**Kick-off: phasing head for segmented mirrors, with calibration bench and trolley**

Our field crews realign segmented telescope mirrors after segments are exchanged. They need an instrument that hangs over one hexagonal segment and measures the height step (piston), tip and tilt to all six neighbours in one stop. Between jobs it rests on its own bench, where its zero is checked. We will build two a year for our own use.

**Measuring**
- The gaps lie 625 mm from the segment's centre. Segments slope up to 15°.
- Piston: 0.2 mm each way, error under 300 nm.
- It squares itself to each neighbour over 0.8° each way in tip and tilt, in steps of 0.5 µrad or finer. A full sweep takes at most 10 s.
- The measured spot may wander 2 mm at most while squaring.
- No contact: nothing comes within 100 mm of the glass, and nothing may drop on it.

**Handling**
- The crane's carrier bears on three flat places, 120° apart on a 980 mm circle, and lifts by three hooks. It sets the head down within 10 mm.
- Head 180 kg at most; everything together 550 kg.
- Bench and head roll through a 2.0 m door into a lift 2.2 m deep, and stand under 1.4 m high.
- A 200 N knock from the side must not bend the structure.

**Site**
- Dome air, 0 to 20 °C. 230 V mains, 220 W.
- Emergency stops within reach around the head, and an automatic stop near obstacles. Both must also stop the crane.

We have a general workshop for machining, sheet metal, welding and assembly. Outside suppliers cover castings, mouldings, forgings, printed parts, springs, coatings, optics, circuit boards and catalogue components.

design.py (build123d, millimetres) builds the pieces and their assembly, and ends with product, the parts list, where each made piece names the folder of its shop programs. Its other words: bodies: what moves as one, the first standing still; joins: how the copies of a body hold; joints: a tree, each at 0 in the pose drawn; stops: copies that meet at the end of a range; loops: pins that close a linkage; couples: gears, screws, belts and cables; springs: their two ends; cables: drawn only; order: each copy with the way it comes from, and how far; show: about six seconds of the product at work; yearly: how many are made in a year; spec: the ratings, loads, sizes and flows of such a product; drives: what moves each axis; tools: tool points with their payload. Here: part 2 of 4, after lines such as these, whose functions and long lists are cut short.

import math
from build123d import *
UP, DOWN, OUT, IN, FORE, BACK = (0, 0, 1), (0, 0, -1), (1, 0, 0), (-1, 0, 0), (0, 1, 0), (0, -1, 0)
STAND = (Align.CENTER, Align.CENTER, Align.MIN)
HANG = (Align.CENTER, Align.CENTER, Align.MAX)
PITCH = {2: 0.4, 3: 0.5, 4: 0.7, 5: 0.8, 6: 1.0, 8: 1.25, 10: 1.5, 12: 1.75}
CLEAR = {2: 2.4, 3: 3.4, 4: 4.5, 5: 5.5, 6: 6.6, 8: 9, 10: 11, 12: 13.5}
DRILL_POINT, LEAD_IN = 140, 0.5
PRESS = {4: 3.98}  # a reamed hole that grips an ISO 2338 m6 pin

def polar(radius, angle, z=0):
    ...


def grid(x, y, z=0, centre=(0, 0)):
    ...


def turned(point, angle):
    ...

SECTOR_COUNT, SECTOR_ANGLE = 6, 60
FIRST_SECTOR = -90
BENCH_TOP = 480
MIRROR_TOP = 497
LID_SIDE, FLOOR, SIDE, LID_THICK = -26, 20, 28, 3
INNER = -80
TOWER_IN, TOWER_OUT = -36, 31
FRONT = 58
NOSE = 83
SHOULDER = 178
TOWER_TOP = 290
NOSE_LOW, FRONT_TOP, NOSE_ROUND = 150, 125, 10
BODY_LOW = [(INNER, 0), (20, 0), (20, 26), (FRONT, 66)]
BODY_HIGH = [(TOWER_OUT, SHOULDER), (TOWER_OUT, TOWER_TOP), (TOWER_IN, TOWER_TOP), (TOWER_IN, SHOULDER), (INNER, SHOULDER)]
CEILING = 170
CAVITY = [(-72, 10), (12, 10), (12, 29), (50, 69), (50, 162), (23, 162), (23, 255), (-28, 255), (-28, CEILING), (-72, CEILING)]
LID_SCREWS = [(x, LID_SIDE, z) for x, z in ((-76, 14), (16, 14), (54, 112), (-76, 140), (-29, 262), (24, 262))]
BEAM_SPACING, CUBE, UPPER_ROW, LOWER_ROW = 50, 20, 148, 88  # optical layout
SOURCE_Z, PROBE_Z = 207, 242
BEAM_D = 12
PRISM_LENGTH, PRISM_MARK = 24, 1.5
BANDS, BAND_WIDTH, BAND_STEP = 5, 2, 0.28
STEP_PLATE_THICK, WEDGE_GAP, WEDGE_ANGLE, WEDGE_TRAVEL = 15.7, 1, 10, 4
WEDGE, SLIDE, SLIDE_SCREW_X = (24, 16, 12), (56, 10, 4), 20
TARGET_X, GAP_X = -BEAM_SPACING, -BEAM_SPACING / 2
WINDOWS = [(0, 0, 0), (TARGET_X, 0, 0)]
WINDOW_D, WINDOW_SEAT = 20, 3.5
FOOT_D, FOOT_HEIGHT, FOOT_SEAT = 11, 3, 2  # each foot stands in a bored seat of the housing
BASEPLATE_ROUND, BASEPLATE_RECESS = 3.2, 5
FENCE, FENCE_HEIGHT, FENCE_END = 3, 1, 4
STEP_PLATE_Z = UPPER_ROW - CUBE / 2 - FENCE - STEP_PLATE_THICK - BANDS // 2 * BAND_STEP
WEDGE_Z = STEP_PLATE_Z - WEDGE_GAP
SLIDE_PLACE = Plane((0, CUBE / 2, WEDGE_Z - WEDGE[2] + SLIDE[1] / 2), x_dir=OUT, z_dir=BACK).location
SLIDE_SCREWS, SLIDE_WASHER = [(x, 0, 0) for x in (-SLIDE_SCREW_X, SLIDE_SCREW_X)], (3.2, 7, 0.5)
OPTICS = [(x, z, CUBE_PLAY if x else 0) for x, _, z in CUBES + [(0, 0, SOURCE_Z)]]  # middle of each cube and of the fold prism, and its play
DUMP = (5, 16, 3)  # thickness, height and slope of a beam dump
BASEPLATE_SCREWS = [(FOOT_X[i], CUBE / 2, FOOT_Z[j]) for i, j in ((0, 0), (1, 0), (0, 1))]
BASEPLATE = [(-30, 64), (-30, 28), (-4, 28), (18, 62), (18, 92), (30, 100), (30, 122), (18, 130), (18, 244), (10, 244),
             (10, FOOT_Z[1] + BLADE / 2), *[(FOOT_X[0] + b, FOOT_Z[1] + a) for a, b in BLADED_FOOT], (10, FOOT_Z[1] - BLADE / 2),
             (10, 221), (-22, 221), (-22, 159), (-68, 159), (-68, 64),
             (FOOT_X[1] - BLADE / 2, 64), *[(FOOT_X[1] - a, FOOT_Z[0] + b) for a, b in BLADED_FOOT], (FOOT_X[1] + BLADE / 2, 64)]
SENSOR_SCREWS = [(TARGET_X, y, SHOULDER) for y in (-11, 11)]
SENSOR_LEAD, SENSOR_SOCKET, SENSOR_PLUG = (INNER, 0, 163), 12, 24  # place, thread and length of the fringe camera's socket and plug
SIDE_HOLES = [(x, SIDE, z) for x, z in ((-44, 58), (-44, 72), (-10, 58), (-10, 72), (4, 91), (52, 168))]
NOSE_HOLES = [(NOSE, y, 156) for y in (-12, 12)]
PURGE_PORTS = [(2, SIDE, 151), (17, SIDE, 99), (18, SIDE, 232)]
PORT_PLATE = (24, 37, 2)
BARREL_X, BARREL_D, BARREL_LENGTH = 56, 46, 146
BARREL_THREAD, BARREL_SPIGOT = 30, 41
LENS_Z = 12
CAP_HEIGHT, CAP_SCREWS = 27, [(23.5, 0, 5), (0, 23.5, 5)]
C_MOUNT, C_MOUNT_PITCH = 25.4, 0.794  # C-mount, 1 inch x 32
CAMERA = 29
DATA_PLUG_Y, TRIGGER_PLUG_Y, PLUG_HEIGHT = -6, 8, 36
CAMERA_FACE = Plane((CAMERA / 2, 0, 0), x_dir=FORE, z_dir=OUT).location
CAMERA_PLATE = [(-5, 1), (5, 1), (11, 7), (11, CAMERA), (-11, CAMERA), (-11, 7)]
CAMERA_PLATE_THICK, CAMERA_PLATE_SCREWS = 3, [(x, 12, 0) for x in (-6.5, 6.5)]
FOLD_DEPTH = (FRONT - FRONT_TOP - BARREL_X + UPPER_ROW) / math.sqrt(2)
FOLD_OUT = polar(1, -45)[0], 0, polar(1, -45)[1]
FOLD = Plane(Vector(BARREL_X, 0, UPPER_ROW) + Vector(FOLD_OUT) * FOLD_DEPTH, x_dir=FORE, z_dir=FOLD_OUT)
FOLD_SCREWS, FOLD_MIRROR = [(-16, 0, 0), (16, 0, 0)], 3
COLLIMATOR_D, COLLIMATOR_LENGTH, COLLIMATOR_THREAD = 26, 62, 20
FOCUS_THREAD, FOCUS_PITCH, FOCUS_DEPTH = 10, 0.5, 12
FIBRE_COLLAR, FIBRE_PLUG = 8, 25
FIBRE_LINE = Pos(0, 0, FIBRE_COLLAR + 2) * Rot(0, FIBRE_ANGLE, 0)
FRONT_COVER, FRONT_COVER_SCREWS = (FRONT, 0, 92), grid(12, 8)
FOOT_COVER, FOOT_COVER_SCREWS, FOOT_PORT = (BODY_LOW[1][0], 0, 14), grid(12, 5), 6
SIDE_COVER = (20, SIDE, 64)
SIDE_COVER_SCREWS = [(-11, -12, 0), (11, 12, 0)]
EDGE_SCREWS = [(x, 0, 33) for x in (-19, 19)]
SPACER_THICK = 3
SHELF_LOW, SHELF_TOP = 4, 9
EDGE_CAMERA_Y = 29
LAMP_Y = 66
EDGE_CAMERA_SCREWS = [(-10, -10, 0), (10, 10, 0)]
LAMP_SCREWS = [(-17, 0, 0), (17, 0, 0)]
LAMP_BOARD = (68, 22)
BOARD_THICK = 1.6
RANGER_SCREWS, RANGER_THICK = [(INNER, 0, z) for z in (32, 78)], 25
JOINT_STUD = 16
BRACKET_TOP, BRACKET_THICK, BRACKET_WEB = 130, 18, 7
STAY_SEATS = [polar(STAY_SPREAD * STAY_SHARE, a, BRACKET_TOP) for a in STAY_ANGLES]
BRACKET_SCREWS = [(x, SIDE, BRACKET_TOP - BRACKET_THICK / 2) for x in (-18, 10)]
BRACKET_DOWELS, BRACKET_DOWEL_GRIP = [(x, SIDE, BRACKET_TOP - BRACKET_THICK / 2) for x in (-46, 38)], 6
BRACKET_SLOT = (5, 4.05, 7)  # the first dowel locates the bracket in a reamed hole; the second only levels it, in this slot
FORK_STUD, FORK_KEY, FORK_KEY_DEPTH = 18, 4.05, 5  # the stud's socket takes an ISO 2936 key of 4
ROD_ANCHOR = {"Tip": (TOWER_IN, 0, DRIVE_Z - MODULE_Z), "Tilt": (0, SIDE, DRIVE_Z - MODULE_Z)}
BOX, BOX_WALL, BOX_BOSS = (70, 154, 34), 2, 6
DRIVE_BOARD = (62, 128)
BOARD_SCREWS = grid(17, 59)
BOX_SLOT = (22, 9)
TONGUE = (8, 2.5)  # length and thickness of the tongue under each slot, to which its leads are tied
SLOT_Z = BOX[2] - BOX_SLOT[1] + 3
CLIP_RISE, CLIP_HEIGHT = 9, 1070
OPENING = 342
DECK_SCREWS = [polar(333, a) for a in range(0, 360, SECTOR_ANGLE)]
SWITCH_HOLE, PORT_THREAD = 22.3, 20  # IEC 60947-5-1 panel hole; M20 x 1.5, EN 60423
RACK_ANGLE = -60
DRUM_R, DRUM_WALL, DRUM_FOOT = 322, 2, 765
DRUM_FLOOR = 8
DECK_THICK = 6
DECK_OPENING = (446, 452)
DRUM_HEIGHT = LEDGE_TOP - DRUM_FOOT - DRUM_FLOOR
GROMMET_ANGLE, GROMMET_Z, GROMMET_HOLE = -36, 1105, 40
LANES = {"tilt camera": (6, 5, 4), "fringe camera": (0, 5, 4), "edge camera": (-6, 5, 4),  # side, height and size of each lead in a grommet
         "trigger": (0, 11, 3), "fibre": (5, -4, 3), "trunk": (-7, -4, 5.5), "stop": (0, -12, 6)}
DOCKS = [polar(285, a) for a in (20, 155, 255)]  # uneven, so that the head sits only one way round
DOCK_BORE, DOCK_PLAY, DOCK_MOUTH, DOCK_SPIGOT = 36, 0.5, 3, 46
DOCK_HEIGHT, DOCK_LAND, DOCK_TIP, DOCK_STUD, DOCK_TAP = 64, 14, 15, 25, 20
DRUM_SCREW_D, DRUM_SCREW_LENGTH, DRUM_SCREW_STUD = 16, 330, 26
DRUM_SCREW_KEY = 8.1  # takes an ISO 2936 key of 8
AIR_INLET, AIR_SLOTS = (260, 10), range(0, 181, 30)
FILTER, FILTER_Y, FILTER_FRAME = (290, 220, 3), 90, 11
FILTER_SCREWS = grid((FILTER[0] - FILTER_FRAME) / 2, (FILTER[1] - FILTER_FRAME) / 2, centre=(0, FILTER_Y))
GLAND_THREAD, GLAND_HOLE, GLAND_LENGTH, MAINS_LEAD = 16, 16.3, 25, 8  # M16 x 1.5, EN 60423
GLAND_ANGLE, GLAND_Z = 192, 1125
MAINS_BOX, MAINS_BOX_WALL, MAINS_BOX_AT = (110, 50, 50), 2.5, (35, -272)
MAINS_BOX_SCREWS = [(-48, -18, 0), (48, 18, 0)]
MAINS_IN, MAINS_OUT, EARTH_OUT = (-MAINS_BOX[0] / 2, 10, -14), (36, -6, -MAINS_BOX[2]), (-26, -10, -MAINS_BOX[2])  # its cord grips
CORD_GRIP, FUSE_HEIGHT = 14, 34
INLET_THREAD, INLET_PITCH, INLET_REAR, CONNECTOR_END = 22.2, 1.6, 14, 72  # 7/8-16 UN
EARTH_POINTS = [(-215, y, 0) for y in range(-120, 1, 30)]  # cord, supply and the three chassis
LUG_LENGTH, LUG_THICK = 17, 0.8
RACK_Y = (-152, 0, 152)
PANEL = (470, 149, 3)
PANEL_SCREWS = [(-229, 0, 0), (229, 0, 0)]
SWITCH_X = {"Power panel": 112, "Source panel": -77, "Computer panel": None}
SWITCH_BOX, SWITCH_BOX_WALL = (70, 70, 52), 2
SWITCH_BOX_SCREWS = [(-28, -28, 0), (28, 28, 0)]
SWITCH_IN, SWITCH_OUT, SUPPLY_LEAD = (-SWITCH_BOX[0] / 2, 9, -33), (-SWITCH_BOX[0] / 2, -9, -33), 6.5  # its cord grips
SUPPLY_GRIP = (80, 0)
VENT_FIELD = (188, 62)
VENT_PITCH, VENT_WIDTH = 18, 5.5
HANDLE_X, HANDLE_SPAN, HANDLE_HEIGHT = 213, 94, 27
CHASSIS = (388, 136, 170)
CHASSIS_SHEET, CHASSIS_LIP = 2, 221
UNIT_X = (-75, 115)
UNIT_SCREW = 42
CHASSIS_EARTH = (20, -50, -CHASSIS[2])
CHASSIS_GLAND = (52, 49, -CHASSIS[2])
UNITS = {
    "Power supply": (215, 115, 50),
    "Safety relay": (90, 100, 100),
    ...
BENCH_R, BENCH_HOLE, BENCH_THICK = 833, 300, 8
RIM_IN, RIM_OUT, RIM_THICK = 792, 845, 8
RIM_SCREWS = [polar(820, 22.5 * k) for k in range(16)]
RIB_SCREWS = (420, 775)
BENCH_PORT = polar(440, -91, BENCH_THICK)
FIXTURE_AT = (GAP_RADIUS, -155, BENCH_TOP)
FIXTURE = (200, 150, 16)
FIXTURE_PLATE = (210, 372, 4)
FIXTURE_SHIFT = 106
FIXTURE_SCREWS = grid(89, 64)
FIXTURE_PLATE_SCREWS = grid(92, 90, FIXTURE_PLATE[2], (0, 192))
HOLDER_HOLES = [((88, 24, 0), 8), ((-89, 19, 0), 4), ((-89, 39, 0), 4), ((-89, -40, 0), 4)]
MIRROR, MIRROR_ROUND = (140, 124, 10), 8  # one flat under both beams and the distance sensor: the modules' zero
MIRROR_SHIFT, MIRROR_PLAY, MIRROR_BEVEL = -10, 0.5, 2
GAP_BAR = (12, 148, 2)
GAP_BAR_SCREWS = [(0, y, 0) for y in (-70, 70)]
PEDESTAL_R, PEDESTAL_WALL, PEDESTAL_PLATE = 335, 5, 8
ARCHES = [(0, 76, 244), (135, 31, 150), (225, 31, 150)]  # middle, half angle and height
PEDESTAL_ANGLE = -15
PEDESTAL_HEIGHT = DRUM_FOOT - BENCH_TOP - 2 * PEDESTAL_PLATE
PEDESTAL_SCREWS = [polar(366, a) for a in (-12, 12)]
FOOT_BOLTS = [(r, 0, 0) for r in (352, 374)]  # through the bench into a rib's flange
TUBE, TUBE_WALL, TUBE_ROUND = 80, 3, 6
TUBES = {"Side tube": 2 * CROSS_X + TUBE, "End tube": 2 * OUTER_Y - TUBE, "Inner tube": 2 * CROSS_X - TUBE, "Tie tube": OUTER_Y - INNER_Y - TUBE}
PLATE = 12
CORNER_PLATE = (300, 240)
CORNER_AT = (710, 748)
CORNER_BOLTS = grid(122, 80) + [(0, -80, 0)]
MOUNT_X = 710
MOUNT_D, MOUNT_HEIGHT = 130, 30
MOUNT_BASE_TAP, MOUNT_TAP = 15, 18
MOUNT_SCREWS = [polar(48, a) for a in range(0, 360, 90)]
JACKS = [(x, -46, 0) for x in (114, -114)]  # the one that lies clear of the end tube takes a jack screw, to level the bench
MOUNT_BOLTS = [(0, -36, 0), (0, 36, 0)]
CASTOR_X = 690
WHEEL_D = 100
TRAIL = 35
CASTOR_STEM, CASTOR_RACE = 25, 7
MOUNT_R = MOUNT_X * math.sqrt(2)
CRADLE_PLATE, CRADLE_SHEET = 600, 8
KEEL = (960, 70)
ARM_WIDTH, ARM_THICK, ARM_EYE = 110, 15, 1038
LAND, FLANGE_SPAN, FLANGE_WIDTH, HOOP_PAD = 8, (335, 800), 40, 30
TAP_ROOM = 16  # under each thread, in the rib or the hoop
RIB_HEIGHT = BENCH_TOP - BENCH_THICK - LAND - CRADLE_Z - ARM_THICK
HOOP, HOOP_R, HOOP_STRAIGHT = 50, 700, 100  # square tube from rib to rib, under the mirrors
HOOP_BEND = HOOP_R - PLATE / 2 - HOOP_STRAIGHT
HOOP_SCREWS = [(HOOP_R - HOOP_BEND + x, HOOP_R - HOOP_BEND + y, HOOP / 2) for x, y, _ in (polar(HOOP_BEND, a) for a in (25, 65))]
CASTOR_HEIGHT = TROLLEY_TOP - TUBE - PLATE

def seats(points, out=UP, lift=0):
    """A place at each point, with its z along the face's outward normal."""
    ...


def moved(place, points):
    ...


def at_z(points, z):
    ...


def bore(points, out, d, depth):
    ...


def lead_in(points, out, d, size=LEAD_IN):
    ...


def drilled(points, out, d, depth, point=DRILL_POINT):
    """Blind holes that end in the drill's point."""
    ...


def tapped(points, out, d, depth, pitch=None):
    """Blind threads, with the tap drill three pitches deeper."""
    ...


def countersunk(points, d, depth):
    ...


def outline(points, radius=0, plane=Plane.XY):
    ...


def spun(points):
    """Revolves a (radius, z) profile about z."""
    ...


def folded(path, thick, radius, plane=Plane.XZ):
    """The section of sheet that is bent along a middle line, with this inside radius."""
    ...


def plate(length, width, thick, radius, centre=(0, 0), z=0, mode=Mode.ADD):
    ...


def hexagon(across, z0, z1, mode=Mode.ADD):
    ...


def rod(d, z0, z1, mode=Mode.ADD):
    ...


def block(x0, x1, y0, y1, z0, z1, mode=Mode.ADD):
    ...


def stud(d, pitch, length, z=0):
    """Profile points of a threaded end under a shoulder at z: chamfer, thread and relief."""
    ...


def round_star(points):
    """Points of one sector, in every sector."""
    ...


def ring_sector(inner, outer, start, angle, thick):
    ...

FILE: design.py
def make_drive_board():
    with BuildPart() as part:
        block(-DRIVE_BOARD[0] / 2, DRIVE_BOARD[0] / 2, -DRIVE_BOARD[1] / 2, DRIVE_BOARD[1] / 2, 0, BOARD_THICK)
        bore(BOARD_SCREWS, DOWN, 3.2, BOARD_THICK)
    return part.part


# ---- Sensing module

SHOULDER_CORNERS = [(TOWER_IN, SHOULDER), (FRONT, FRONT_TOP), BODY_LOW[2]]  # cutter's radius in the inside corners
SHOULDER_ROUND = 6.5
BLENDED_CORNERS, BLEND = [(NOSE, SHOULDER), (TOWER_OUT, TOWER_TOP), BODY_LOW[3]], 3
FOOT_COVER_PLACE = Plane(FOOT_COVER, x_dir=FORE, z_dir=OUT).location
FRONT_COVER_PLACE = Plane(FRONT_COVER, x_dir=FORE, z_dir=OUT).location
SIDE_COVER_PLACE = Plane(SIDE_COVER, x_dir=IN, z_dir=FORE).location
FEET_ON_FLOOR = [(x, FLOOR, z) for x, _, z in BASEPLATE_SCREWS]


def make_housing():
    wall = SIDE - FLOOR
    with BuildPart() as part:
        extrude(outline(BODY_LOW + [(FRONT, FRONT_TOP), (NOSE, NOSE_LOW), (NOSE, SHOULDER)] + BODY_HIGH, plane=Plane.XZ.offset(-SIDE)),
                SIDE - LID_SIDE)
        for places, radius in ((SHOULDER_CORNERS, SHOULDER_ROUND), (BLENDED_CORNERS, BLEND)):
            fillet(part.edges().filter_by(Axis.Y).filter_by(lambda e: (round(e.center().X), round(e.center().Z)) in places), radius)
        with BuildSketch(Plane.XY.offset(FRONT_TOP)) as corners:
            with Locations((NOSE - NOSE_ROUND / 2 + 1, (SIDE + LID_SIDE) / 2)):
                Rectangle(NOSE_ROUND + 2, SIDE - LID_SIDE + 2)
            with Locations((NOSE - 30, (SIDE + LID_SIDE) / 2)):
                RectangleRounded(60, SIDE - LID_SIDE, NOSE_ROUND, mode=Mode.SUBTRACT)
        extrude(corners.sketch, SHOULDER - FRONT_TOP, mode=Mode.SUBTRACT)
        extrude(outline(CAVITY, 6.5, Plane.XZ.offset(-FLOOR)), FLOOR - LID_SIDE, mode=Mode.SUBTRACT)
        tapped(LID_SCREWS, BACK, 3, 7)
        through = [(x, SIDE, z) for x, _, z in BASEPLATE_SCREWS] + moved(Pos(GAP_X, SIDE, 0), EDGE_SCREWS)
        bore(through, FORE, 3, wall)
        bore(FEET_ON_FLOOR, BACK, FOOT_D, FOOT_SEAT)
        lead_in(FEET_ON_FLOOR, BACK, FOOT_D)
        tapped(SIDE_HOLES, FORE, 3, 4)
        tapped(NOSE_HOLES, OUT, 3, 5)
        bore(PURGE_PORTS, FORE, 4, wall)
        bore(BRACKET_SCREWS, FORE, 4, wall)
        bore(BRACKET_DOWELS, FORE, PRESS[4], wall)
        bore([(0, SIDE, SOURCE_Z)], FORE, COLLIMATOR_THREAD, wall)
        lead_in([(0, SIDE, SOURCE_Z)], FORE, COLLIMATOR_THREAD)
        bore([(0, SIDE, PROBE_Z)], FORE, 8, wall)
        bore([SIDE_COVER], FORE, 10, wall)
        tapped(moved(SIDE_COVER_PLACE, SIDE_COVER_SCREWS), FORE, 2, 5)
        tapped([ROD_ANCHOR["Tilt"]], FORE, 6, JOINT_STUD + 2)
        tapped([ROD_ANCHOR["Tip"]], IN, 6, JOINT_STUD + 2)
        bore(RANGER_SCREWS, IN, 3, wall)
        bore([SENSOR_LEAD], IN, SENSOR_SOCKET, 14)
        tapped([(0, 0, TOWER_TOP)], UP, 8, FORK_STUD + 2)
        bore([(BARREL_X, 0, SHOULDER)], UP, BARREL_THREAD, 9)
        bore([(BARREL_X, 0, SHOULDER)], UP, BARREL_THREAD - 1, 12)
        bore([(BARREL_X, 0, SHOULDER)], UP, 22, SHOULDER - UPPER_ROW + 9)
        bore(SENSOR_SCREWS, UP, CLEAR[2], SHOULDER - CEILING)
        bore(WINDOWS, DOWN, 16, 11)
        bore(WINDOWS, DOWN, WINDOW_D + 0.1, WINDOW_SEAT)
        lead_in(WINDOWS, DOWN, WINDOW_D + 0.1)
        bore([FRONT_COVER], OUT, 14, wall)
        bore(moved(FRONT_COVER_PLACE, FRONT_COVER_SCREWS), OUT, 2, wall)
        bore([FOOT_COVER], OUT, FOOT_PORT, wall + 4)
        tapped(moved(FOOT_COVER_PLACE, FOOT_COVER_SCREWS), OUT, 2, 5)
        bore([FOLD.origin], FOLD_OUT, 18.1, FOLD_DEPTH + 4)
        tapped(moved(FOLD.location, FOLD_SCREWS), FOLD_OUT, 3, 7)
    return part.part


def make_lid():
    with BuildPart() as part:
        extrude(outline(BODY_LOW + [(FRONT, SHOULDER)] + BODY_HIGH, 2), LID_THICK)
        bore([(x, z, 0) for x, _, z in LID_SCREWS], DOWN, CLEAR[3], LID_THICK)
    return part.part


def cover(length, width, screws):
    with BuildPart() as part:
        plate(length, width, 2, 3)
        bore(screws, DOWN, CLEAR[2], 2)
    return part.part


def make_front_cover():
    return cover(32, 24, FRONT_COVER_SCREWS)


def make_foot_cover():
    return cover(32, 18, FOOT_COVER_SCREWS)


def make_port_plate():  # the temperature probe clamps it, and the collimator keeps it from turning
    width, length, thick = PORT_PLATE
    with BuildPart() as part:
        plate(width, length, thick, 2, (0, (length - width) / 2))
        bore([(0, 0, 0)], DOWN, CLEAR[8], thick)
        bore([(0, PROBE_Z - SOURCE_Z, 0)], DOWN, COLLIMATOR_D + 0.6, thick)
    return part.part


def make_side_cover():
    return cover(30, 32, SIDE_COVER_SCREWS)


def make_camera_plate():
    with BuildPart() as part:
        extrude(outline(CAMERA_PLATE, 2), CAMERA_PLATE_THICK)
        bore(CAMERA_PLATE_SCREWS, DOWN, CLEAR[3], CAMERA_PLATE_THICK)
    return part.part


def make_baseplate():
    """It carries the bonded optics on three feet. Two hang on blades, so that the housing's growth with heat doesn't bend it"""
    half, face, crest, back = CUBE / 2, CUBE / 2, CUBE / 2 - FENCE_HEIGHT, FLOOR - FOOT_HEIGHT
    with BuildPart() as part:
        extrude(outline(BASEPLATE, BASEPLATE_ROUND, Plane.XZ.offset(-back)), back - face)
        with Locations(*seats(FEET_ON_FLOOR, FORE, FOOT_SEAT)):
            Cylinder(FOOT_D / 2 - 0.02, FOOT_HEIGHT + FOOT_SEAT, align=HANG)
        # Each glass has a fence and an end stop, all milled in one set-up; the first cube's are also the prism's and the step plate's end stops
        for x, z, play in OPTICS:
            left, right, low, high = x - half, x + half, z - half, z + half
            block(left - FENCE, left - play, crest, face, low + 1, high - 1)
            block(right - FENCE_END, right, crest, face, low - FENCE, low - play)
        block(GAP_X - 7, GAP_X + 4, crest, face, UPPER_ROW - half - FENCE, UPPER_ROW - half)
        block(-half - FENCE, -half, crest, face, STEP_PLATE_Z + 2, STEP_PLATE_Z + 13)
        for x, _, _ in SLIDE_SCREWS:  # the wedge slide runs along these two
            block(x - FENCE_END / 2, x + FENCE_END / 2, crest, face, WEDGE_Z - WEDGE[2] - FENCE, WEDGE_Z - WEDGE[2])
        bore(moved(SLIDE_PLACE, SLIDE_SCREWS), BACK, 3, back - face)
        bore(BASEPLATE_SCREWS, BACK, CLEAR[3], FLOOR)
        bore(BASEPLATE_SCREWS, BACK, 6, BASEPLATE_RECESS)
        bore([(0, FLOOR, SOURCE_Z)], FORE, 14, FLOOR)
    return part.part


def make_beam_dump():  # black glass; its slanted face turns what it reflects by 21 degrees, out of both cameras' view
    thick, height, slope = DUMP
    with BuildPart() as part:
        extrude(outline([(0, -height / 2), (thick, -height / 2), (thick, height / 2), (slope, height / 2)], plane=Plane.XZ), CUBE / 2, both=True)
    return part.part


def make_splitter_cube():
    with BuildPart() as part:
        Box(CUBE, CUBE, CUBE)
    return part.part


def make_double_prism():  # its cemented joint runs from the bevelled edge to the opposite one, so that the ramp lies along the bands
    with BuildPart() as part:
        Box(PRISM_LENGTH, CUBE, CUBE)
        chamfer(part.edges().filter_by(Axis.Y).group_by(Axis.Z)[-1].sort_by(Axis.X)[0], PRISM_MARK)
    return part.part


def wedge_side(length, flat):
    """The side view of a wedge: its slanted face passes through the origin, and its other face lies at this height."""
    rise = length / 2 * math.tan(math.radians(WEDGE_ANGLE))
    return [(-length / 2, -rise), (length / 2, rise), (length / 2, flat), (-length / 2, flat)]


def make_step_plate():  # its five bands share the beam; its slanted face looks at the path wedge
    with BuildPart() as part:
        for k in range(BANDS):
            edge = (k - BANDS / 2) * BAND_WIDTH if k else -CUBE / 2
            side = wedge_side(CUBE, STEP_PLATE_THICK + (k - BANDS // 2) * BAND_STEP)
            extrude(outline(side, plane=Plane.XZ.offset(-CUBE / 2)), CUBE / 2 - edge)
    return part.part


def make_path_wedge():
    with BuildPart() as part:
        extrude(outline(wedge_side(WEDGE[0], -WEDGE[2]), plane=Plane.XZ), WEDGE[1] / 2, both=True)
    return part.part


def make_wedge_slide():  # the path wedge is bonded in its rebate; two screws clamp it where the fringes lie in the middle band
    length, width, thick = SLIDE
    with BuildPart() as part:
        plate(length, width, thick, 2)
        block(-WEDGE[0] / 2 - 0.05, WEDGE[0] / 2 + 0.05, -width, width, (CUBE - WEDGE[1]) / 2, thick, Mode.SUBTRACT)
        with BuildSketch():
            with Locations(*SLIDE_SCREWS):
                SlotCenterToCenter(2 * WEDGE_TRAVEL, CLEAR[3])
        extrude(amount=thick, mode=Mode.SUBTRACT)
    return part.part


def make_fold_prism():
    with BuildPart() as part:
        extrude(outline([(CUBE / 2, -CUBE / 2), (CUBE / 2, CUBE / 2), (-CUBE / 2, -CUBE / 2)], plane=Plane.YZ), CUBE / 2, both=True)
    return part.part


def disc(d, thick):
    with BuildPart() as part:
        rod(d, 0, thick)
    return part.part


def lens(d, thick, crown):
    with BuildPart() as part:
        with BuildSketch(Plane.XZ):
            with BuildLine():
                Polyline((0, thick + crown), (0, 0), (d / 2, 0), (d / 2, thick))
                TangentArc((0, thick + crown), (d / 2, thick), tangent=(1, 0))
            make_face()
        revolve(axis=Axis.Z)
    return part.part


def make_fringe_camera():  # its sensor's long side lies along the bands
    with BuildPart() as part:
        plate(28, 28, -9, 2)
        bore([(0, 0, -9)], DOWN, 18, 2)
        bore([(0, y, 0) for _, y, _ in SENSOR_SCREWS], UP, 2, 5)
    return part.part


def make_camera_socket():  # a ribbon joins it to the fringe camera; the lead's plug locks on it from outside
    half = SENSOR_SOCKET / 2
    with BuildPart() as part:
        spun([(0, -8), (half, -8), (half, 0), (half + 0.5, 0), (half + 0.5, SENSOR_PLUG - 8), (3, SENSOR_PLUG), (0, SENSOR_PLUG)])
        hexagon(14, 0, 3)
    return part.part


def make_fold_mount():
    with BuildPart() as part:
        plate(42, 26, 3, 4)
        rod(18, FOLD_MIRROR - FOLD_DEPTH, 0)
        chamfer(part.edges().sort_by(Axis.Z)[0], LEAD_IN)
        bore(FOLD_SCREWS, DOWN, CLEAR[3], 3)
    return part.part


BARREL_R, BARREL_TOP = BARREL_D / 2, BARREL_LENGTH + 10
BARREL_PROFILE = [(11, -8), *stud(BARREL_THREAD, 1, 8), (BARREL_R - 0.5, 0), (BARREL_R, 0.5), (BARREL_R, BARREL_LENGTH - 21),
                  (BARREL_R + 0.5, BARREL_LENGTH - 20), (BARREL_R + 0.5, BARREL_LENGTH),
                  (BARREL_SPIGOT / 2 - 0.03, BARREL_LENGTH), (BARREL_SPIGOT / 2 - 0.03, BARREL_TOP - 0.5), (BARREL_SPIGOT / 2 - 0.53, BARREL_TOP),
                  (18, BARREL_TOP), (18, LENS_Z + 4), (12.75, LENS_Z + 4), (12.75, LENS_Z), (11, LENS_Z)]


def make_barrel():
    with BuildPart() as part:
        spun(BARREL_PROFILE)
    return part.part


CAP_PROFILE = [(BARREL_SPIGOT / 2 + 0.4, 0), (BARREL_R + 0.5, 0), (BARREL_R + 0.5, 12), (15, CAP_HEIGHT),
               *[(r, 2 * CAP_HEIGHT - z) for r, z in stud(C_MOUNT, 0.8, 4.5, CAP_HEIGHT)[::-1]], (10, CAP_HEIGHT + 4.5), (10, 10.5),
               (BARREL_SPIGOT / 2, 10.5), (BARREL_SPIGOT / 2, 0.4)]


def make_camera_cap():
    with BuildPart() as part:
        spun(CAP_PROFILE)
        for point in CAP_SCREWS:
            bore([point], tuple(Vector(point[:2]).normalized()), 3, 4)
    return part.part


def make_tilt_camera():
    with BuildPart() as part:
        rod(CAMERA, 0, 7)
        plate(CAMERA, CAMERA, CAMERA - 7, 3, z=7)
        bore(moved(CAMERA_FACE, CAMERA_PLATE_SCREWS), OUT, 3, 4)
        bore([(0, 0, 0)], DOWN, C_MOUNT, 6)
        bore([(0, 0, 0)], DOWN, 20, 17.5)
        block(-10, 10, DATA_PLUG_Y - 4, DATA_PLUG_Y + 4, CAMERA - 5, CAMERA, Mode.SUBTRACT)
        bore([(0, TRIGGER_PLUG_Y, CAMERA)], UP, 7, 5)
    return part.part


def make_camera_plug():
    with BuildPart() as part:
        block(-9.95, 9.95, -3.95, 3.95, -5, 0)
        plate(26, 14, 18, 3)
        with Locations((0, 0, 18)):
            Cone(6, 3, PLUG_HEIGHT - 18, align=STAND)
    return part.part


def make_trigger_plug():
    with BuildPart() as part:
        spun([(0, -5), (3.45, -5), (3.45, 0), (5, 0), (5, 10), (4.5, 10), (4.5, 24), (2.5, PLUG_HEIGHT), (0, PLUG_HEIGHT)])
    return part.part


COLLIMATOR_PROFILE = [(7.55, -7), *stud(COLLIMATOR_THREAD, 1, 7), (COLLIMATOR_D / 2 - 0.5, 0), (COLLIMATOR_D / 2, 0.5),
                      (COLLIMATOR_D / 2, COLLIMATOR_LENGTH - 1), (COLLIMATOR_D / 2 - 1, COLLIMATOR_LENGTH),
                      (FOCUS_THREAD / 2, COLLIMATOR_LENGTH), (FOCUS_THREAD / 2, COLLIMATOR_LENGTH - FOCUS_DEPTH),
                      (BEAM_D / 2, COLLIMATOR_LENGTH - FOCUS_DEPTH), (BEAM_D / 2, -1), (7.55, -1)]


def make_collimator_tube():
    with BuildPart() as part:
        spun(COLLIMATOR_PROFILE)
    return part.part


def make_fibre_connector():  # it is screwed into focus, 2 mm each way at 0.5 mm a turn, and locked by its nut
    with BuildPart() as part:
        rod(FOCUS_THREAD, -6, FIBRE_COLLAR)
        hexagon(13, FIBRE_COLLAR, FIBRE_COLLAR + 3)
        with BuildSketch(Plane(FIBRE_LINE * Plane.XZ.location)):
            Polygon((0, 0), (5, 0), (5, 10), (3, 12), (2, FIBRE_PLUG), (0, FIBRE_PLUG), align=None)
        revolve(axis=Axis(Plane(FIBRE_LINE).origin, Plane(FIBRE_LINE).z_dir))
    return part.part


def make_temperature_probe():
    with BuildPart() as part:
        spun([(0, -16), (1.5, -16), (1.5, -8), (4, -8), (4, 0), (5, 0), (5, 20), (3, 24), (2.2, 48), (0, 48)])
        hexagon(13, 0, 6)
    return part.part


def make_stay_bracket():
    with BuildPart() as part:
        extrude(outline([(-58, SIDE), (50, SIDE), (42, 70), (-50, 70)], 3, Plane.XY.offset(BRACKET_TOP)), -BRACKET_THICK)
        bore(STAY_SEATS, UP, CLEAR[6], BRACKET_THICK)
        bore(at_z(STAY_SEATS, BRACKET_TOP - BRACKET_THICK), DOWN, 17, BRACKET_THICK - BRACKET_WEB)
        bore(BRACKET_SCREWS, BACK, CLEAR[4], 42)
        bore(BRACKET_DOWELS[:1], BACK, 4, BRACKET_DOWEL_GRIP + 2)
        with Locations(*seats(BRACKET_DOWELS[:1], BACK, -BRACKET_DOWEL_GRIP - 2)):
            Cone(0, 2, 1.2, align=HANG, mode=Mode.SUBTRACT)
        with BuildSketch(Plane(BRACKET_DOWELS[1], x_dir=OUT, z_dir=FORE)):
            SlotOverall(*BRACKET_SLOT[:2])
        extrude(amount=BRACKET_SLOT[2], mode=Mode.SUBTRACT)
        bore([(x, 70, z) for x, _, z in BRACKET_SCREWS], FORE, 8, 29)
    return part.part


def make_edge_spacer():
    with BuildPart() as part:
        plate(54, 42, SPACER_THICK, 2, (0, 23))
        bore([(x, z, 0) for x, _, z in EDGE_SCREWS], DOWN, CLEAR[3], SPACER_THICK)
    return part.part


def make_edge_bracket():
    with BuildPart() as part:
        plate(50, 78, SHELF_TOP - SHELF_LOW, 2, (0, 39), SHELF_LOW)
        plate(50, 6, 42 - SHELF_LOW, 2, (0, 3), SHELF_LOW)
        bore(EDGE_SCREWS, BACK, CLEAR[3], 6)
        bore([(0, EDGE_CAMERA_Y, SHELF_TOP)], UP, 15, SHELF_TOP)
        bore(moved(Pos(0, EDGE_CAMERA_Y, SHELF_TOP), EDGE_CAMERA_SCREWS), UP, CLEAR[2], SHELF_TOP)
        bore(moved(Pos(0, LAMP_Y, SHELF_TOP), LAMP_SCREWS), UP, 3, SHELF_TOP)
    return part.part


def make_edge_camera():
    with BuildPart() as part:
        plate(26, 26, 32, 2)
        rod(14, -16, 0)  # M12 lens
        rod(8, 32, 46)
        bore(EDGE_CAMERA_SCREWS, DOWN, 2, 5)
    return part.part


def make_lamp_board():
    with BuildPart() as part:
        block(-LAMP_BOARD[0] / 2, LAMP_BOARD[0] / 2, -LAMP_BOARD[1] / 2, LAMP_BOARD[1] / 2, 0, BOARD_THICK)
        bore(LAMP_SCREWS, DOWN, 3.2, BOARD_THICK)
    return part.part


def make_distance_sensor():
    with BuildPart() as part:
        block(INNER - RANGER_THICK, INNER, -27, 23, 24, 86)
        fillet(part.edges().filter_by(Axis.X), 3)
        bore(RANGER_SCREWS, OUT, CLEAR[3], RANGER_THICK)
        block(INNER - 20, INNER - 5, -20, 16, 24, 25, Mode.SUBTRACT)
    return part.part


# ---- Drum and plug-in units

def make_deck():
    with BuildPart() as part:
        rod(2 * OPENING - 2, 0, DECK_THICK)
        plate(*DECK_OPENING, DECK_THICK, 10, mode=Mode.SUBTRACT)
        bore([turned(p, FIRST_SECTOR - RACK_ANGLE) for p in DECK_SCREWS], DOWN, CLEAR[5], DECK_THICK)
        bore([(x, y, 0) for x, _, _ in PANEL_SCREWS for y in RACK_Y], DOWN, 4, DECK_THICK)
        bore(DOCKS, DOWN, DRUM_SCREW_D + 1, DECK_THICK)
        bore([(*MAINS_BOX_AT, 0)], DOWN, 12, DECK_THICK)
        bore(moved(Pos(*MAINS_BOX_AT), MAINS_BOX_SCREWS), DOWN, CLEAR[4], DECK_THICK)
    return part.part

DRUM_HOLES = [(GROMMET_ANGLE + SECTOR_ANGLE * k, GROMMET_Z, GROMMET_HOLE) for k in range(SECTOR_COUNT)] + [(GLAND_ANGLE, GLAND_Z, GLAND_HOLE)]


def make_drum_shell():
    with BuildPart() as part:
        rod(2 * DRUM_R, 0, DRUM_HEIGHT)
        rod(2 * (DRUM_R - DRUM_WALL), 0, DRUM_HEIGHT, Mode.SUBTRACT)
        for angle, z, d in DRUM_HOLES:
            bore([polar(DRUM_R, angle, z - DRUM_FOOT - DRUM_FLOOR)], polar(1, angle), d, 10)
    return part.part


def make_drum_floor():
    with BuildPart() as part:
        rod(2 * DRUM_R, 0, DRUM_FLOOR)
        bore(DOCKS, DOWN, DOCK_SPIGOT + 0.3, DRUM_FLOOR)
        bore(EARTH_POINTS + FILTER_SCREWS, DOWN, 4, DRUM_FLOOR)
        for y in AIR_SLOTS:
            plate(*AIR_INLET, DRUM_FLOOR, 4.9, (0, y), mode=Mode.SUBTRACT)
    return part.part


def make_air_filter():  # it lets air in and nothing out; the mesh is drawn as a sheet
    length, width, thick = FILTER
    with BuildPart() as part:
        plate(length, width, thick, 4, (0, FILTER_Y))
        plate(length - 2 * FILTER_FRAME, width - 2 * FILTER_FRAME, thick, 4, (0, FILTER_Y), 0.5, Mode.SUBTRACT)
        bore(FILTER_SCREWS, DOWN, CLEAR[4], thick)
    return part.part


BUSH_ROOF, BUSH_SEAT, BUSH_TOP = DOCK_HEIGHT + 2, DOCK_HEIGHT + 10, DOCK_HEIGHT + 18
BUSH_PROFILE = [(DOCK_BORE / 2 + DOCK_MOUTH, 0), (DOCK_SPIGOT / 2, 0), (DOCK_SPIGOT / 2, DRUM_FLOOR), (DOCK_SPIGOT / 2 + 2, DRUM_FLOOR),
                (DOCK_SPIGOT / 2 + 2, BUSH_TOP), (DRUM_SCREW_D / 2 + 7, BUSH_TOP), (DRUM_SCREW_D / 2 + 1, BUSH_TOP - 6), (DRUM_SCREW_D / 2 + 1, BUSH_SEAT),
                (CLEAR[10] / 2, BUSH_SEAT), (CLEAR[10] / 2, BUSH_ROOF), (DOCK_BORE / 2, BUSH_ROOF), (DOCK_BORE / 2, DOCK_MOUTH)]


def make_dock_bush():  # its mouth catches a drum dowel 13 mm off its place; the drum screw stays in its roof and shuts it
    with BuildPart() as part:
        spun(BUSH_PROFILE)
    return part.part


DRUM_SCREW_PROFILE = [(0, -DRUM_SCREW_STUD), *stud(10, PITCH[10], DRUM_SCREW_STUD), (DRUM_SCREW_D / 2 - 0.5, 0), (DRUM_SCREW_D / 2, 0.5),
                      (DRUM_SCREW_D / 2, DRUM_SCREW_LENGTH - 1), (DRUM_SCREW_D / 2 - 1, DRUM_SCREW_LENGTH), (0, DRUM_SCREW_LENGTH)]
DRUM_SCREW_KEY_DEPTH, DRUM_SCREW_PILOT = 8, (DRUM_SCREW_KEY + 0.1, 11)


def make_drum_screw():  # its shoulder draws a dock bush onto its dowel, and its far end stands out of the deck for a key
    with BuildPart() as part:
        spun(DRUM_SCREW_PROFILE)
        drilled([(0, 0, DRUM_SCREW_LENGTH)], UP, *DRUM_SCREW_PILOT)
        hexagon(DRUM_SCREW_KEY, DRUM_SCREW_LENGTH - DRUM_SCREW_KEY_DEPTH, DRUM_SCREW_LENGTH, Mode.SUBTRACT)
    return part.part


def make_grommet():  # it is slit to each hole for leads with plugs, and grips them; the slits aren't drawn
    neck, lip = GROMMET_HOLE / 2, GROMMET_HOLE / 2 + 4
    with BuildPart() as part:
        spun([(0, -6), (neck, -6), (neck + 2, -DRUM_WALL - 0.9), (neck, -DRUM_WALL - 0.9), (neck, 0), (lip, 0), (lip, 3), (0, 3)])
        for side, high, d in LANES.values():
            bore([(high, -side, 3)], UP, d, 9)
    return part.part


def make_gland():
    half = GLAND_THREAD / 2
    with BuildPart() as part:
        spun([(0, -8), (half, -8), (half, 0), (half + 1, 0), (half + 1, GLAND_LENGTH - 5), (half - 1, GLAND_LENGTH), (0, GLAND_LENGTH)])
        hexagon(19, 0, 3.5)
        hexagon(19, 7, 19)
        rod(MAINS_LEAD + 0.2, -8, GLAND_LENGTH, Mode.SUBTRACT)
    return part.part


def make_gland_nut():
    with BuildPart() as part:
        hexagon(20, 0, 5)
        rod(GLAND_THREAD, 0, 5, Mode.SUBTRACT)
    return part.part


def cord_grips(grips, wall):
    for point, out, d in grips:
        with Locations(*seats([point], out)):
            Cylinder(d / 2 + 4, CORD_GRIP, align=STAND)
        bore([Vector(point) + Vector(out) * CORD_GRIP], out, d + 0.2, CORD_GRIP + wall)


def make_mains_box():  # it hangs under the deck round the fuse holder, so that no single mains core lies in the drum
    length, width, height = MAINS_BOX
    grips = [(MAINS_IN, IN, MAINS_LEAD), (MAINS_OUT, DOWN, MAINS_LEAD), (EARTH_OUT, DOWN, 3)]
    with BuildPart() as part:
        plate(length, width, -height, 5)
        plate(length - 2 * MAINS_BOX_WALL, width - 2 * MAINS_BOX_WALL, MAINS_BOX_WALL - height, 2.5, mode=Mode.SUBTRACT)
        with Locations(*MAINS_BOX_SCREWS):
            Cylinder(5, height, align=HANG)
        bore(MAINS_BOX_SCREWS, UP, 4, 8)
        cord_grips(grips, MAINS_BOX_WALL)
    return part.part


def make_switch_box():  # it shuts the power switch's terminals off from the panels' slots; the switch's ring nut clamps its roof
    (length, width, height), wall = SWITCH_BOX, SWITCH_BOX_WALL
    with BuildPart() as part:
        plate(length, width, -height, 5)
        plate(length - 2 * wall, width - 2 * wall, wall - height, 3, z=-wall, mode=Mode.SUBTRACT)
        with Locations(*SWITCH_BOX_SCREWS):
            Cylinder(6, height, align=HANG)
        bore(at_z(SWITCH_BOX_SCREWS, -height), DOWN, 4, 8)
        bore([(0, 0, 0)], UP, SWITCH_HOLE, wall)
        cord_grips([(SWITCH_IN, IN, MAINS_LEAD), (SWITCH_OUT, IN, SUPPLY_LEAD)], wall)
    return part.part


def make_switch_box_lid():
    with BuildPart() as part:
        plate(*SWITCH_BOX[:2], SWITCH_BOX_WALL, 5)
        bore(SWITCH_BOX_SCREWS, DOWN, CLEAR[4], SWITCH_BOX_WALL)
    return part.part


def make_fuse_holder():  # its cap stands on the deck
    with BuildPart() as part:
        spun([(0, -DECK_THICK - FUSE_HEIGHT), (5, -DECK_THICK - FUSE_HEIGHT), (5, -DECK_THICK), (6, -DECK_THICK), (6, 0), (6.5, 0), (6.5, 13), (0, 13)])
        hexagon(16, 0, 3)
    return part.part


def make_mains_inlet():
    with BuildPart() as part:
        rod(14, -INLET_REAR, 0)
        rod(PORT_THREAD, -8, 0)
        hexagon(25, 0, 5)
        rod(INLET_THREAD, 5, 18)
    return part.part


def make_mains_connector():
    with BuildPart() as part:
        spun([(0, 18), (INLET_THREAD / 2, 18), (INLET_THREAD / 2, 7), (13.5, 7), (13.5, 28), (11, 30), (11, 52), (7.5, CONNECTOR_END), (0, CONNECTOR_END)])
    return part.part


def flat_ring(inside, outside, thick):
    with BuildPart() as part:
        rod(outside, 0, thick)
        rod(inside, 0, thick, Mode.SUBTRACT)
    return part.part


def make_earth_lug():
    with BuildPart() as part:
        rod(8, 0, LUG_THICK)
        block(0, LUG_LENGTH, -2, 2, 0, LUG_THICK)
        with Locations(Plane((LUG_LENGTH, 0, 2.2), z_dir=OUT)):
            Cylinder(2.2, 8, align=HANG)
        rod(4.3, 0, LUG_THICK, Mode.SUBTRACT)
    return part.part


def make_mains_plug():  # CEE 7/7
    with BuildPart() as part:
        spun([(0, 0), (7, 0), (9, 25), (18, 38), (18, 62), (0, 62)])
        with Locations((-9.5, 0, 62), (9.5, 0, 62)):
            Cylinder(2.4, 19, align=STAND)
    return part.part


def make_cable_clip():
    with BuildPart() as part:
        plate(20, 20, 2, 2)
        with BuildSketch(Plane.XZ):
            with Locations((0, CLIP_RISE)):
                Circle(8.2)
                Circle(CLIP_RISE - 2.2, mode=Mode.SUBTRACT)
        extrude(amount=4, both=True)
    return part.part


def make_cable_tie():
    with BuildPart() as part:
        with BuildSketch():
            with Locations((4.5, 0)):
                SlotCenterToCenter(9, 14)
                SlotCenterToCenter(9, 12, mode=Mode.SUBTRACT)
        extrude(amount=1.8, both=True)
        block(2, 7, 6.5, 11, -2.5, 2.5)
    return part.part


def make_box_tie():  # pulled tight round a tongue of the drive box and its leads; one loop is drawn for all four
    low, high = BOX[2] - BOX_SLOT[1] - TONGUE[1] - SLOT_Z, 3
    with BuildPart() as part:
        with BuildSketch(Plane.YZ.offset(1)):
            with Locations((0, (low + high) / 2)):
                RectangleRounded(BOX_SLOT[0] + 2, high - low + 2, 1)
                Rectangle(BOX_SLOT[0], high - low, mode=Mode.SUBTRACT)
        extrude(amount=3.6)
        block(0.5, 5, -2.5, 2.5, low - 5, low - 0.5)
    return part.part


def make_pendant_socket():
    with BuildPart() as part:
        rod(PORT_THREAD, -8, 0)
        hexagon(27, 0, 4)
        rod(23, 4, 20)
        bore([(0, 0, 20)], UP, 18, 12)
    return part.part


def make_stop_button():
    with BuildPart() as part:
        spun([(0, -45), (11, -45), (11, 0), (15, 0), (15, 8), (10, 8), (10, 15), (20, 17), (20, 23), (12, 27), (0, 27)])
    return part.part


def vent_slots(switch):
    """End centres of the slanted slots of a panel; they stop short of its switch."""
    slots, (half_x, half_y) = [], VENT_FIELD
    for c in range(-12 * VENT_PITCH, 13 * VENT_PITCH, VENT_PITCH):
        spans = [(max(-half_x, c - half_y), min(half_x, c + half_y))]
        if switch is not None and abs(c - switch) < 40:
            middle, clear = (c + switch) / 2, math.sqrt(30 ** 2 / 2 - (c - switch) ** 2 / 4)
            spans = [(spans[0][0], middle - clear), (middle + clear, spans[0][1])]
        slots += [((a, c - a), (b, c - b)) for a, b in spans if b - a > 8]
    return slots


def panel(name):
    switch = SWITCH_X[name]
    with BuildPart() as part:
        plate(*PANEL, 2)
        with BuildSketch():
            for a, b in vent_slots(switch):
                SlotCenterPoint((Vector(a) + Vector(b)) / 2, b, VENT_WIDTH)
        extrude(amount=PANEL[2], mode=Mode.SUBTRACT)
        bore(PANEL_SCREWS + grid(HANDLE_X, HANDLE_SPAN / 2), DOWN, CLEAR[4], PANEL[2])
        if switch is not None:
            bore([(switch, 0, 0)], DOWN, SWITCH_HOLE, PANEL[2])
    return part.part


def make_power_panel():
    return panel("Power panel")


def make_source_panel():
    return panel("Source panel")


def make_computer_panel():
    return panel("Computer panel")


CHASSIS_PATH = [(s * x, z) for s, order in ((-1, 1), (1, -1))
                for x, z in [(CHASSIS_LIP, -CHASSIS_SHEET / 2), (CHASSIS[0] / 2, -CHASSIS_SHEET / 2),
                      (CHASSIS[0] / 2, -CHASSIS[2] - CHASSIS_SHEET / 2)][::order]]
UNIT_SCREWS = [(0, y, 0) for y in (-UNIT_SCREW, UNIT_SCREW)]
CHASSIS_SLOT = (340, 60, 10)


def make_chassis():
    with BuildPart() as part:
        extrude(folded(CHASSIS_PATH, CHASSIS_SHEET, 2), CHASSIS[1] / 2, both=True)
        bore(grid(HANDLE_X, HANDLE_SPAN / 2), UP, CLEAR[4], CHASSIS_SHEET)
        bore([(x, y, -CHASSIS[2]) for x in UNIT_X for _, y, _ in UNIT_SCREWS], UP, CLEAR[4], CHASSIS_SHEET)
        bore([CHASSIS_EARTH], UP, 4, CHASSIS_SHEET)
        bore([CHASSIS_GLAND], UP, GLAND_HOLE, CHASSIS_SHEET)
        plate(*CHASSIS_SLOT[:2], -CHASSIS_SHEET, CHASSIS_SLOT[2], z=-CHASSIS[2], mode=Mode.SUBTRACT)
    return part.part


def make_handle():
    half, top = HANDLE_SPAN / 2, HANDLE_HEIGHT - 3.5
    with BuildPart() as part:
        with BuildLine() as path:
            FilletPolyline((0, -half, 0), (0, -half, top), (0, half, top), (0, half, 0), radius=10)
        with BuildSketch():
            with Locations((0, -half)):
                Circle(3.5)
        sweep(path=path.line)
        bore([(0, -half, 0), (0, half, 0)], DOWN, 4, 9)
    return part.part


def make_rotary_switch():
    with BuildPart() as part:
        spun([(0, -45), (11, -45), (11, 0), (15, 0), (15, 4), (10, 8), (8, 26), (0, 26)])
        plate(10, 42, 7, 4, (0, 14))
    return part.part


def unit(name):
    with BuildPart() as part:
        plate(*UNITS[name], 3)
        bore(UNIT_SCREWS, DOWN, 4, 8)
    return part.part


def make_power_supply():  # it is potted in a closed case and has no terminals: its sheathed mains lead leaves by a cord grip
    case = unit("Power supply")
    with BuildPart() as part:
        add(case)
        cord_grips([((*SUPPLY_GRIP, UNITS["Power supply"][2]), UP, SUPPLY_LEAD)], 0)
    return part.part


# ---- Bench, pedestal and trolley

def arch(middle, half, height, steps):
    """Points (angle, z) along an arch, from a little under one springing to the other."""
    return [(middle + half * share, height * math.cos(share * math.pi / 2)) for share in (1.05 * k / steps for k in range(-steps, steps + 1))]


def make_pedestal_shell():  # it stands on three legs, each over a rib of the cradle
    with BuildPart() as part:
        rod(2 * PEDESTAL_R, 0, PEDESTAL_HEIGHT)
        rod(2 * (PEDESTAL_R - PEDESTAL_WALL), 0, PEDESTAL_HEIGHT, Mode.SUBTRACT)
        for sizes in ARCHES:
            edges = [Edge.make_spline([Vector(polar(r, *point)) for point in arch(*sizes, 16)], parameters=list(range(33)))
                     for r in (PEDESTAL_R - 15, PEDESTAL_R + 10)]
            add(Solid.extrude(Face.make_surface_from_curves(*edges), (0, 0, -PEDESTAL_HEIGHT)), mode=Mode.SUBTRACT)
    return part.part


def make_pedestal_ring():
    with BuildPart() as part:
        rod(2 * PEDESTAL_R + 14, 0, PEDESTAL_PLATE)
        rod(520, 0, PEDESTAL_PLATE, Mode.SUBTRACT)
        bore(DOCKS, DOWN, CLEAR[12], PEDESTAL_PLATE)
    return part.part


DOCK_R = (DOCK_BORE - DOCK_PLAY) / 2
DOCK_PROFILE = [(0, -DOCK_STUD), *stud(12, PITCH[12], DOCK_STUD), (DOCK_R - 0.5, 0), (DOCK_R, 0.5), (DOCK_R, DOCK_LAND), (DOCK_TIP / 2, DOCK_HEIGHT),
                (0, DOCK_HEIGHT)]


def make_drum_dowel():  # it is set to its bush in the drum, and held by a bar through its cross hole while its nut is tightened
    with BuildPart() as part:
        spun(DOCK_PROFILE)
        tapped([(0, 0, DOCK_HEIGHT)], UP, 10, DOCK_TAP)
        bore([(0, DOCK_R, DOCK_LAND / 2)], FORE, 6, 2 * DOCK_R)
    return part.part


def make_pedestal_foot():
    with BuildPart() as part:
        ring_sector(BENCH_HOLE + 15, 385, -17, 34, PEDESTAL_PLATE)
        fillet(part.edges().filter_by(Axis.Z), 5)
        bore(PEDESTAL_SCREWS, DOWN, CLEAR[8], PEDESTAL_PLATE)
        bore(FOOT_BOLTS, DOWN, CLEAR[6], PEDESTAL_PLATE)
    return part.part


DIAGONALS = range(45, 360, 90)
PEDESTAL_FEET = [PEDESTAL_ANGLE + a for a in (-90, 90, 180)]
BENCH_SCREWS = [turned(p, a + RACK_ANGLE - FIRST_SECTOR) for a in DIAGONALS for p in at_z([(r, 0) for r in RIB_SCREWS] + HOOP_SCREWS, BENCH_THICK)]


def make_bench_plate():
    with BuildPart() as part:
        rod(2 * BENCH_R, 0, BENCH_THICK)
        rod(2 * BENCH_HOLE, 0, BENCH_THICK, Mode.SUBTRACT)
        countersunk(BENCH_SCREWS, 6, BENCH_THICK)
        countersunk([BENCH_PORT], 10, BENCH_THICK)
        bore(RIM_SCREWS + round_star(at_z(moved(Pos(*FIXTURE_AT), FIXTURE_SCREWS), 0)), DOWN, 5, BENCH_THICK)
        bore(round_star(at_z(moved(Pos(*FIXTURE_AT), FIXTURE_PLATE_SCREWS), 0)), DOWN, 4, BENCH_THICK)
        for points, d in ((PEDESTAL_SCREWS, 8), (FOOT_BOLTS, CLEAR[6])):
            bore([turned(p, a) for a in PEDESTAL_FEET for p in points], DOWN, d, BENCH_THICK)
    return part.part


def make_bench_rim():
    with BuildPart() as part:
        rod(2 * RIM_OUT, 0, RIM_THICK)
        rod(2 * RIM_IN, 0, RIM_THICK, Mode.SUBTRACT)
        countersunk(at_z(RIM_SCREWS, RIM_THICK), 5, RIM_THICK)
    return part.part


def make_fixture_plate():
    with BuildPart() as part:
        plate(*FIXTURE_PLATE, 10, (0, FIXTURE_SHIFT))
        bore(FIXTURE_SCREWS, DOWN, CLEAR[5], FIXTURE_PLATE[2])
        countersunk(FIXTURE_PLATE_SCREWS, 4, FIXTURE_PLATE[2])
    return part.part


MIRROR_FLOOR = MIRROR_TOP - BENCH_TOP - FIXTURE_PLATE[2] - MIRROR[2]


def make_mirror_holder():
    with BuildPart() as part:
        plate(*FIXTURE, 8)
        plate(MIRROR[0] + 2 * MIRROR_PLAY, MIRROR[1] + 2 * MIRROR_PLAY, FIXTURE[2], MIRROR_ROUND + MIRROR_PLAY, (MIRROR_SHIFT, 0), MIRROR_FLOOR,
              Mode.SUBTRACT)
        for point, d in HOLDER_HOLES:
            bore([point], DOWN, d, FIXTURE[2])
        bore(at_z(FIXTURE_SCREWS, FIXTURE[2]), UP, CLEAR[5], FIXTURE[2])
        bore(at_z(FIXTURE_SCREWS, FIXTURE[2]), UP, 10, 7)
        tapped(at_z(GAP_BAR_SCREWS, FIXTURE[2]), UP, 3, 8)
    return part.part


def make_gap_bar():  # it bridges the flat without touching it, and shows the edge camera where two segments would meet
    with BuildPart() as part:
        plate(*GAP_BAR, 2)
        bore(GAP_BAR_SCREWS, DOWN, CLEAR[3], GAP_BAR[2])
    return part.part


def make_mirror():
    with BuildPart() as part:
        plate(*MIRROR, MIRROR_ROUND)
        chamfer(part.faces().sort_by(Axis.Z)[-1].edges(), MIRROR_BEVEL)
    return part.part


def tube_section(size, plane):
    with BuildSketch(plane) as sketch:
        RectangleRounded(size, size, TUBE_ROUND)
        RectangleRounded(size - 2 * TUBE_WALL, size - 2 * TUBE_WALL, TUBE_ROUND - TUBE_WALL, mode=Mode.SUBTRACT)
    return sketch.sketch


def tube(name, stems=()):
    with BuildPart() as part:
        extrude(tube_section(TUBE, Plane.YZ), TUBES[name] / 2, both=True)
        bore([(0, 0, -TUBE / 2)], DOWN, 6, TUBE_WALL)  # vent
        for x in stems:
            bore([(x, 0, -TUBE / 2)], DOWN, 14, TUBE_WALL)  # room for a castor's stem
    return part.part


def make_side_tube():
    return tube("Side tube", (-CASTOR_X, CASTOR_X))


def make_end_tube():
    return tube("End tube")


def make_inner_tube():
    return tube("Inner tube")


def make_tie_tube():
    return tube("Tie tube")


def make_tube_cap():  # its ribs, 1 mm over the tube's bore, are drawn pressed flat
    with BuildPart() as part:
        plate(TUBE, TUBE, 4, TUBE_ROUND)
        plate(TUBE - 2 * TUBE_WALL, TUBE - 2 * TUBE_WALL, -15, TUBE_ROUND - TUBE_WALL)
        plate(TUBE - 12, TUBE - 12, -15, 2, mode=Mode.SUBTRACT)
    return part.part


def corner_plate(bolt_hole):
    block(-CORNER_PLATE[0] / 2, CORNER_PLATE[0] / 2, -CORNER_PLATE[1] / 2, CORNER_PLATE[1] / 2, 0, PLATE)
    chamfer(edges().filter_by(Axis.Z), 20)
    bore(CORNER_BOLTS, DOWN, bolt_hole, PLATE)


def make_corner_plate():
    with BuildPart() as part:
        corner_plate(10)
        bore(JACKS, DOWN, 10, PLATE)
    return part.part


def make_mount_plate():  # it is fitted with its countersinks downward
    with BuildPart() as part:
        corner_plate(CLEAR[10])
        countersunk(moved(Pos(0, CORNER_AT[1] - MOUNT_X, PLATE) * Rot(0, 0, DIAGONALS[0]), MOUNT_SCREWS), 8, PLATE)
    return part.part


def make_castor_pad():
    with BuildPart() as part:
        plate(100, 60, PLATE, 6)
        bore([(0, 0, 0)], DOWN, 12, PLATE)
    return part.part


def make_castor_head():
    with BuildPart() as part:
        rod(58, -CASTOR_RACE, 0)
        rod(12, 0, CASTOR_STEM)
    return part.part


def make_castor_fork():
    axle = WHEEL_D / 2 - CASTOR_HEIGHT
    with BuildPart() as part:
        extrude(outline([(-32, -14), (32, -14), (TRAIL + 18, axle - 12), (TRAIL - 14, axle - 12)], 8, Plane.XZ), 23, both=True)
        block(-60, 80, -20, 20, -CASTOR_HEIGHT, -20, Mode.SUBTRACT)
        rod(58, -14, -CASTOR_RACE)
        block(20, TRAIL + 60, -16, 16, -20, -16)  # brake pedal
        with Locations(Plane((TRAIL, 0, axle), z_dir=FORE)):
            Cylinder(6, 54)
    return part.part


def make_castor_wheel():
    with BuildPart() as part:
        rod(WHEEL_D, -16, 16)
        fillet(part.edges().filter_by(GeomType.CIRCLE), 6)
        rod(26, -19.9, 19.9)
        rod(12.1, -20, 20, Mode.SUBTRACT)
    return part.part


def make_rubber_mount():
    with BuildPart() as part:
        spun([(0, 0), (MOUNT_D / 2, 0), (MOUNT_D / 2, 5), (ARM_WIDTH / 2, MOUNT_HEIGHT), (0, MOUNT_HEIGHT)])
        bore(MOUNT_SCREWS, DOWN, 8, MOUNT_BASE_TAP)
        bore(at_z(MOUNT_BOLTS, MOUNT_HEIGHT), UP, 10, MOUNT_TAP)
    return part.part


def make_cradle_plate():  # under the bench
    with BuildPart() as part:
        plate(CRADLE_PLATE, CRADLE_PLATE, CRADLE_SHEET, 20)
    return part.part


def make_cradle_keel():  # two of these cross under the plate and carry the arms' bending through the middle
    with BuildPart() as part:
        plate(*KEEL, PLATE, 10, z=-PLATE / 2)
        block(-PLATE / 2 - 0.3, PLATE / 2 + 0.3, -KEEL[1] / 2, 0, -PLATE, PLATE, Mode.SUBTRACT)
    return part.part


def make_cradle_arm():
    with BuildPart() as part:
        block(CRADLE_PLATE / 2, ARM_EYE - 20, -ARM_WIDTH / 2, ARM_WIDTH / 2, 0, ARM_THICK)
        with Locations((ARM_EYE - 20, 0, 0)):
            Cylinder(ARM_WIDTH / 2, ARM_THICK, align=STAND)
        bore(moved(Pos(MOUNT_R, 0, 0), MOUNT_BOLTS), DOWN, CLEAR[10], ARM_THICK)
        bore([(ARM_EYE, 0, 0)], DOWN, 12, ARM_THICK)
    return part.part


def make_cradle_rib():
    with BuildPart() as part:
        extrude(outline([(310, 0), (995, 0), (995, 27), (830, RIB_HEIGHT), (310, RIB_HEIGHT)]), PLATE / 2, both=True)
        plate(300, RIB_HEIGHT - 80, 2 * PLATE, 30, (530, RIB_HEIGHT / 2), -PLATE, Mode.SUBTRACT)
        for inner, outer in [[bolt[0] for bolt in FOOT_BOLTS]] + [(r, r) for r in RIB_SCREWS]:  # notches for drill and tap
            plate(outer - inner + TAP_ROOM, TAP_ROOM, 2 * PLATE, 6, ((inner + outer) / 2, RIB_HEIGHT), -PLATE, Mode.SUBTRACT)
    return part.part


def make_cradle_flange():
    with BuildPart() as part:
        plate(FLANGE_SPAN[1] - FLANGE_SPAN[0], FLANGE_WIDTH, LAND, 6, (sum(FLANGE_SPAN) / 2, 0))
        bore(FOOT_BOLTS + [(r, 0, 0) for r in RIB_SCREWS], DOWN, 6, LAND)
    return part.part


def make_cradle_pad():
    return flat_ring(6, HOOP_PAD, LAND)


def make_cradle_hoop():  # four of these tie the ribs' tops together and carry the bench between them
    start = (HOOP_R, PLATE / 2, 0)
    with BuildPart() as part:
        with BuildLine() as path:
            FilletPolyline(start, (HOOP_R, HOOP_R, 0), (PLATE / 2, HOOP_R, 0), radius=HOOP_BEND)
        sweep(tube_section(HOOP, Plane(start, x_dir=OUT, z_dir=FORE)), path.line)
        bore(HOOP_SCREWS, UP, TAP_ROOM, TUBE_WALL)
        bore([(HOOP_R, HOOP_STRAIGHT / 2, -HOOP / 2)], DOWN, 6, TUBE_WALL)  # vent
    return part.part


def hoist_ring(size, length, base, bail, wire):
    """A swivel base with its bolt, and a bail along this path (y, z)."""
    with BuildPart() as part:
        with BuildLine() as path:
            FilletPolyline(*[(0, y, z) for y, z in bail], radius=wire * 1.3, close=True)
        with BuildSketch(Plane(path.wire() @ 0, z_dir=path.wire() % 0)):
            Circle(wire / 2)
        sweep(path=path.line)
        rod(base, 0, bail[0][1] + wire / 2 + 1)
        rod(size, -length, 0)
    return part.part


def make_head_eye():
    return hoist_ring(10, 17, 26, [(-12, 7), (12, 7), (17, 34), (-17, 34)], 6)


def make_trolley_eye():
    return hoist_ring(12, ARM_THICK - 1, 34, [(-23, 15), (23, 15), (23, 85), (-23, 85)], 13)
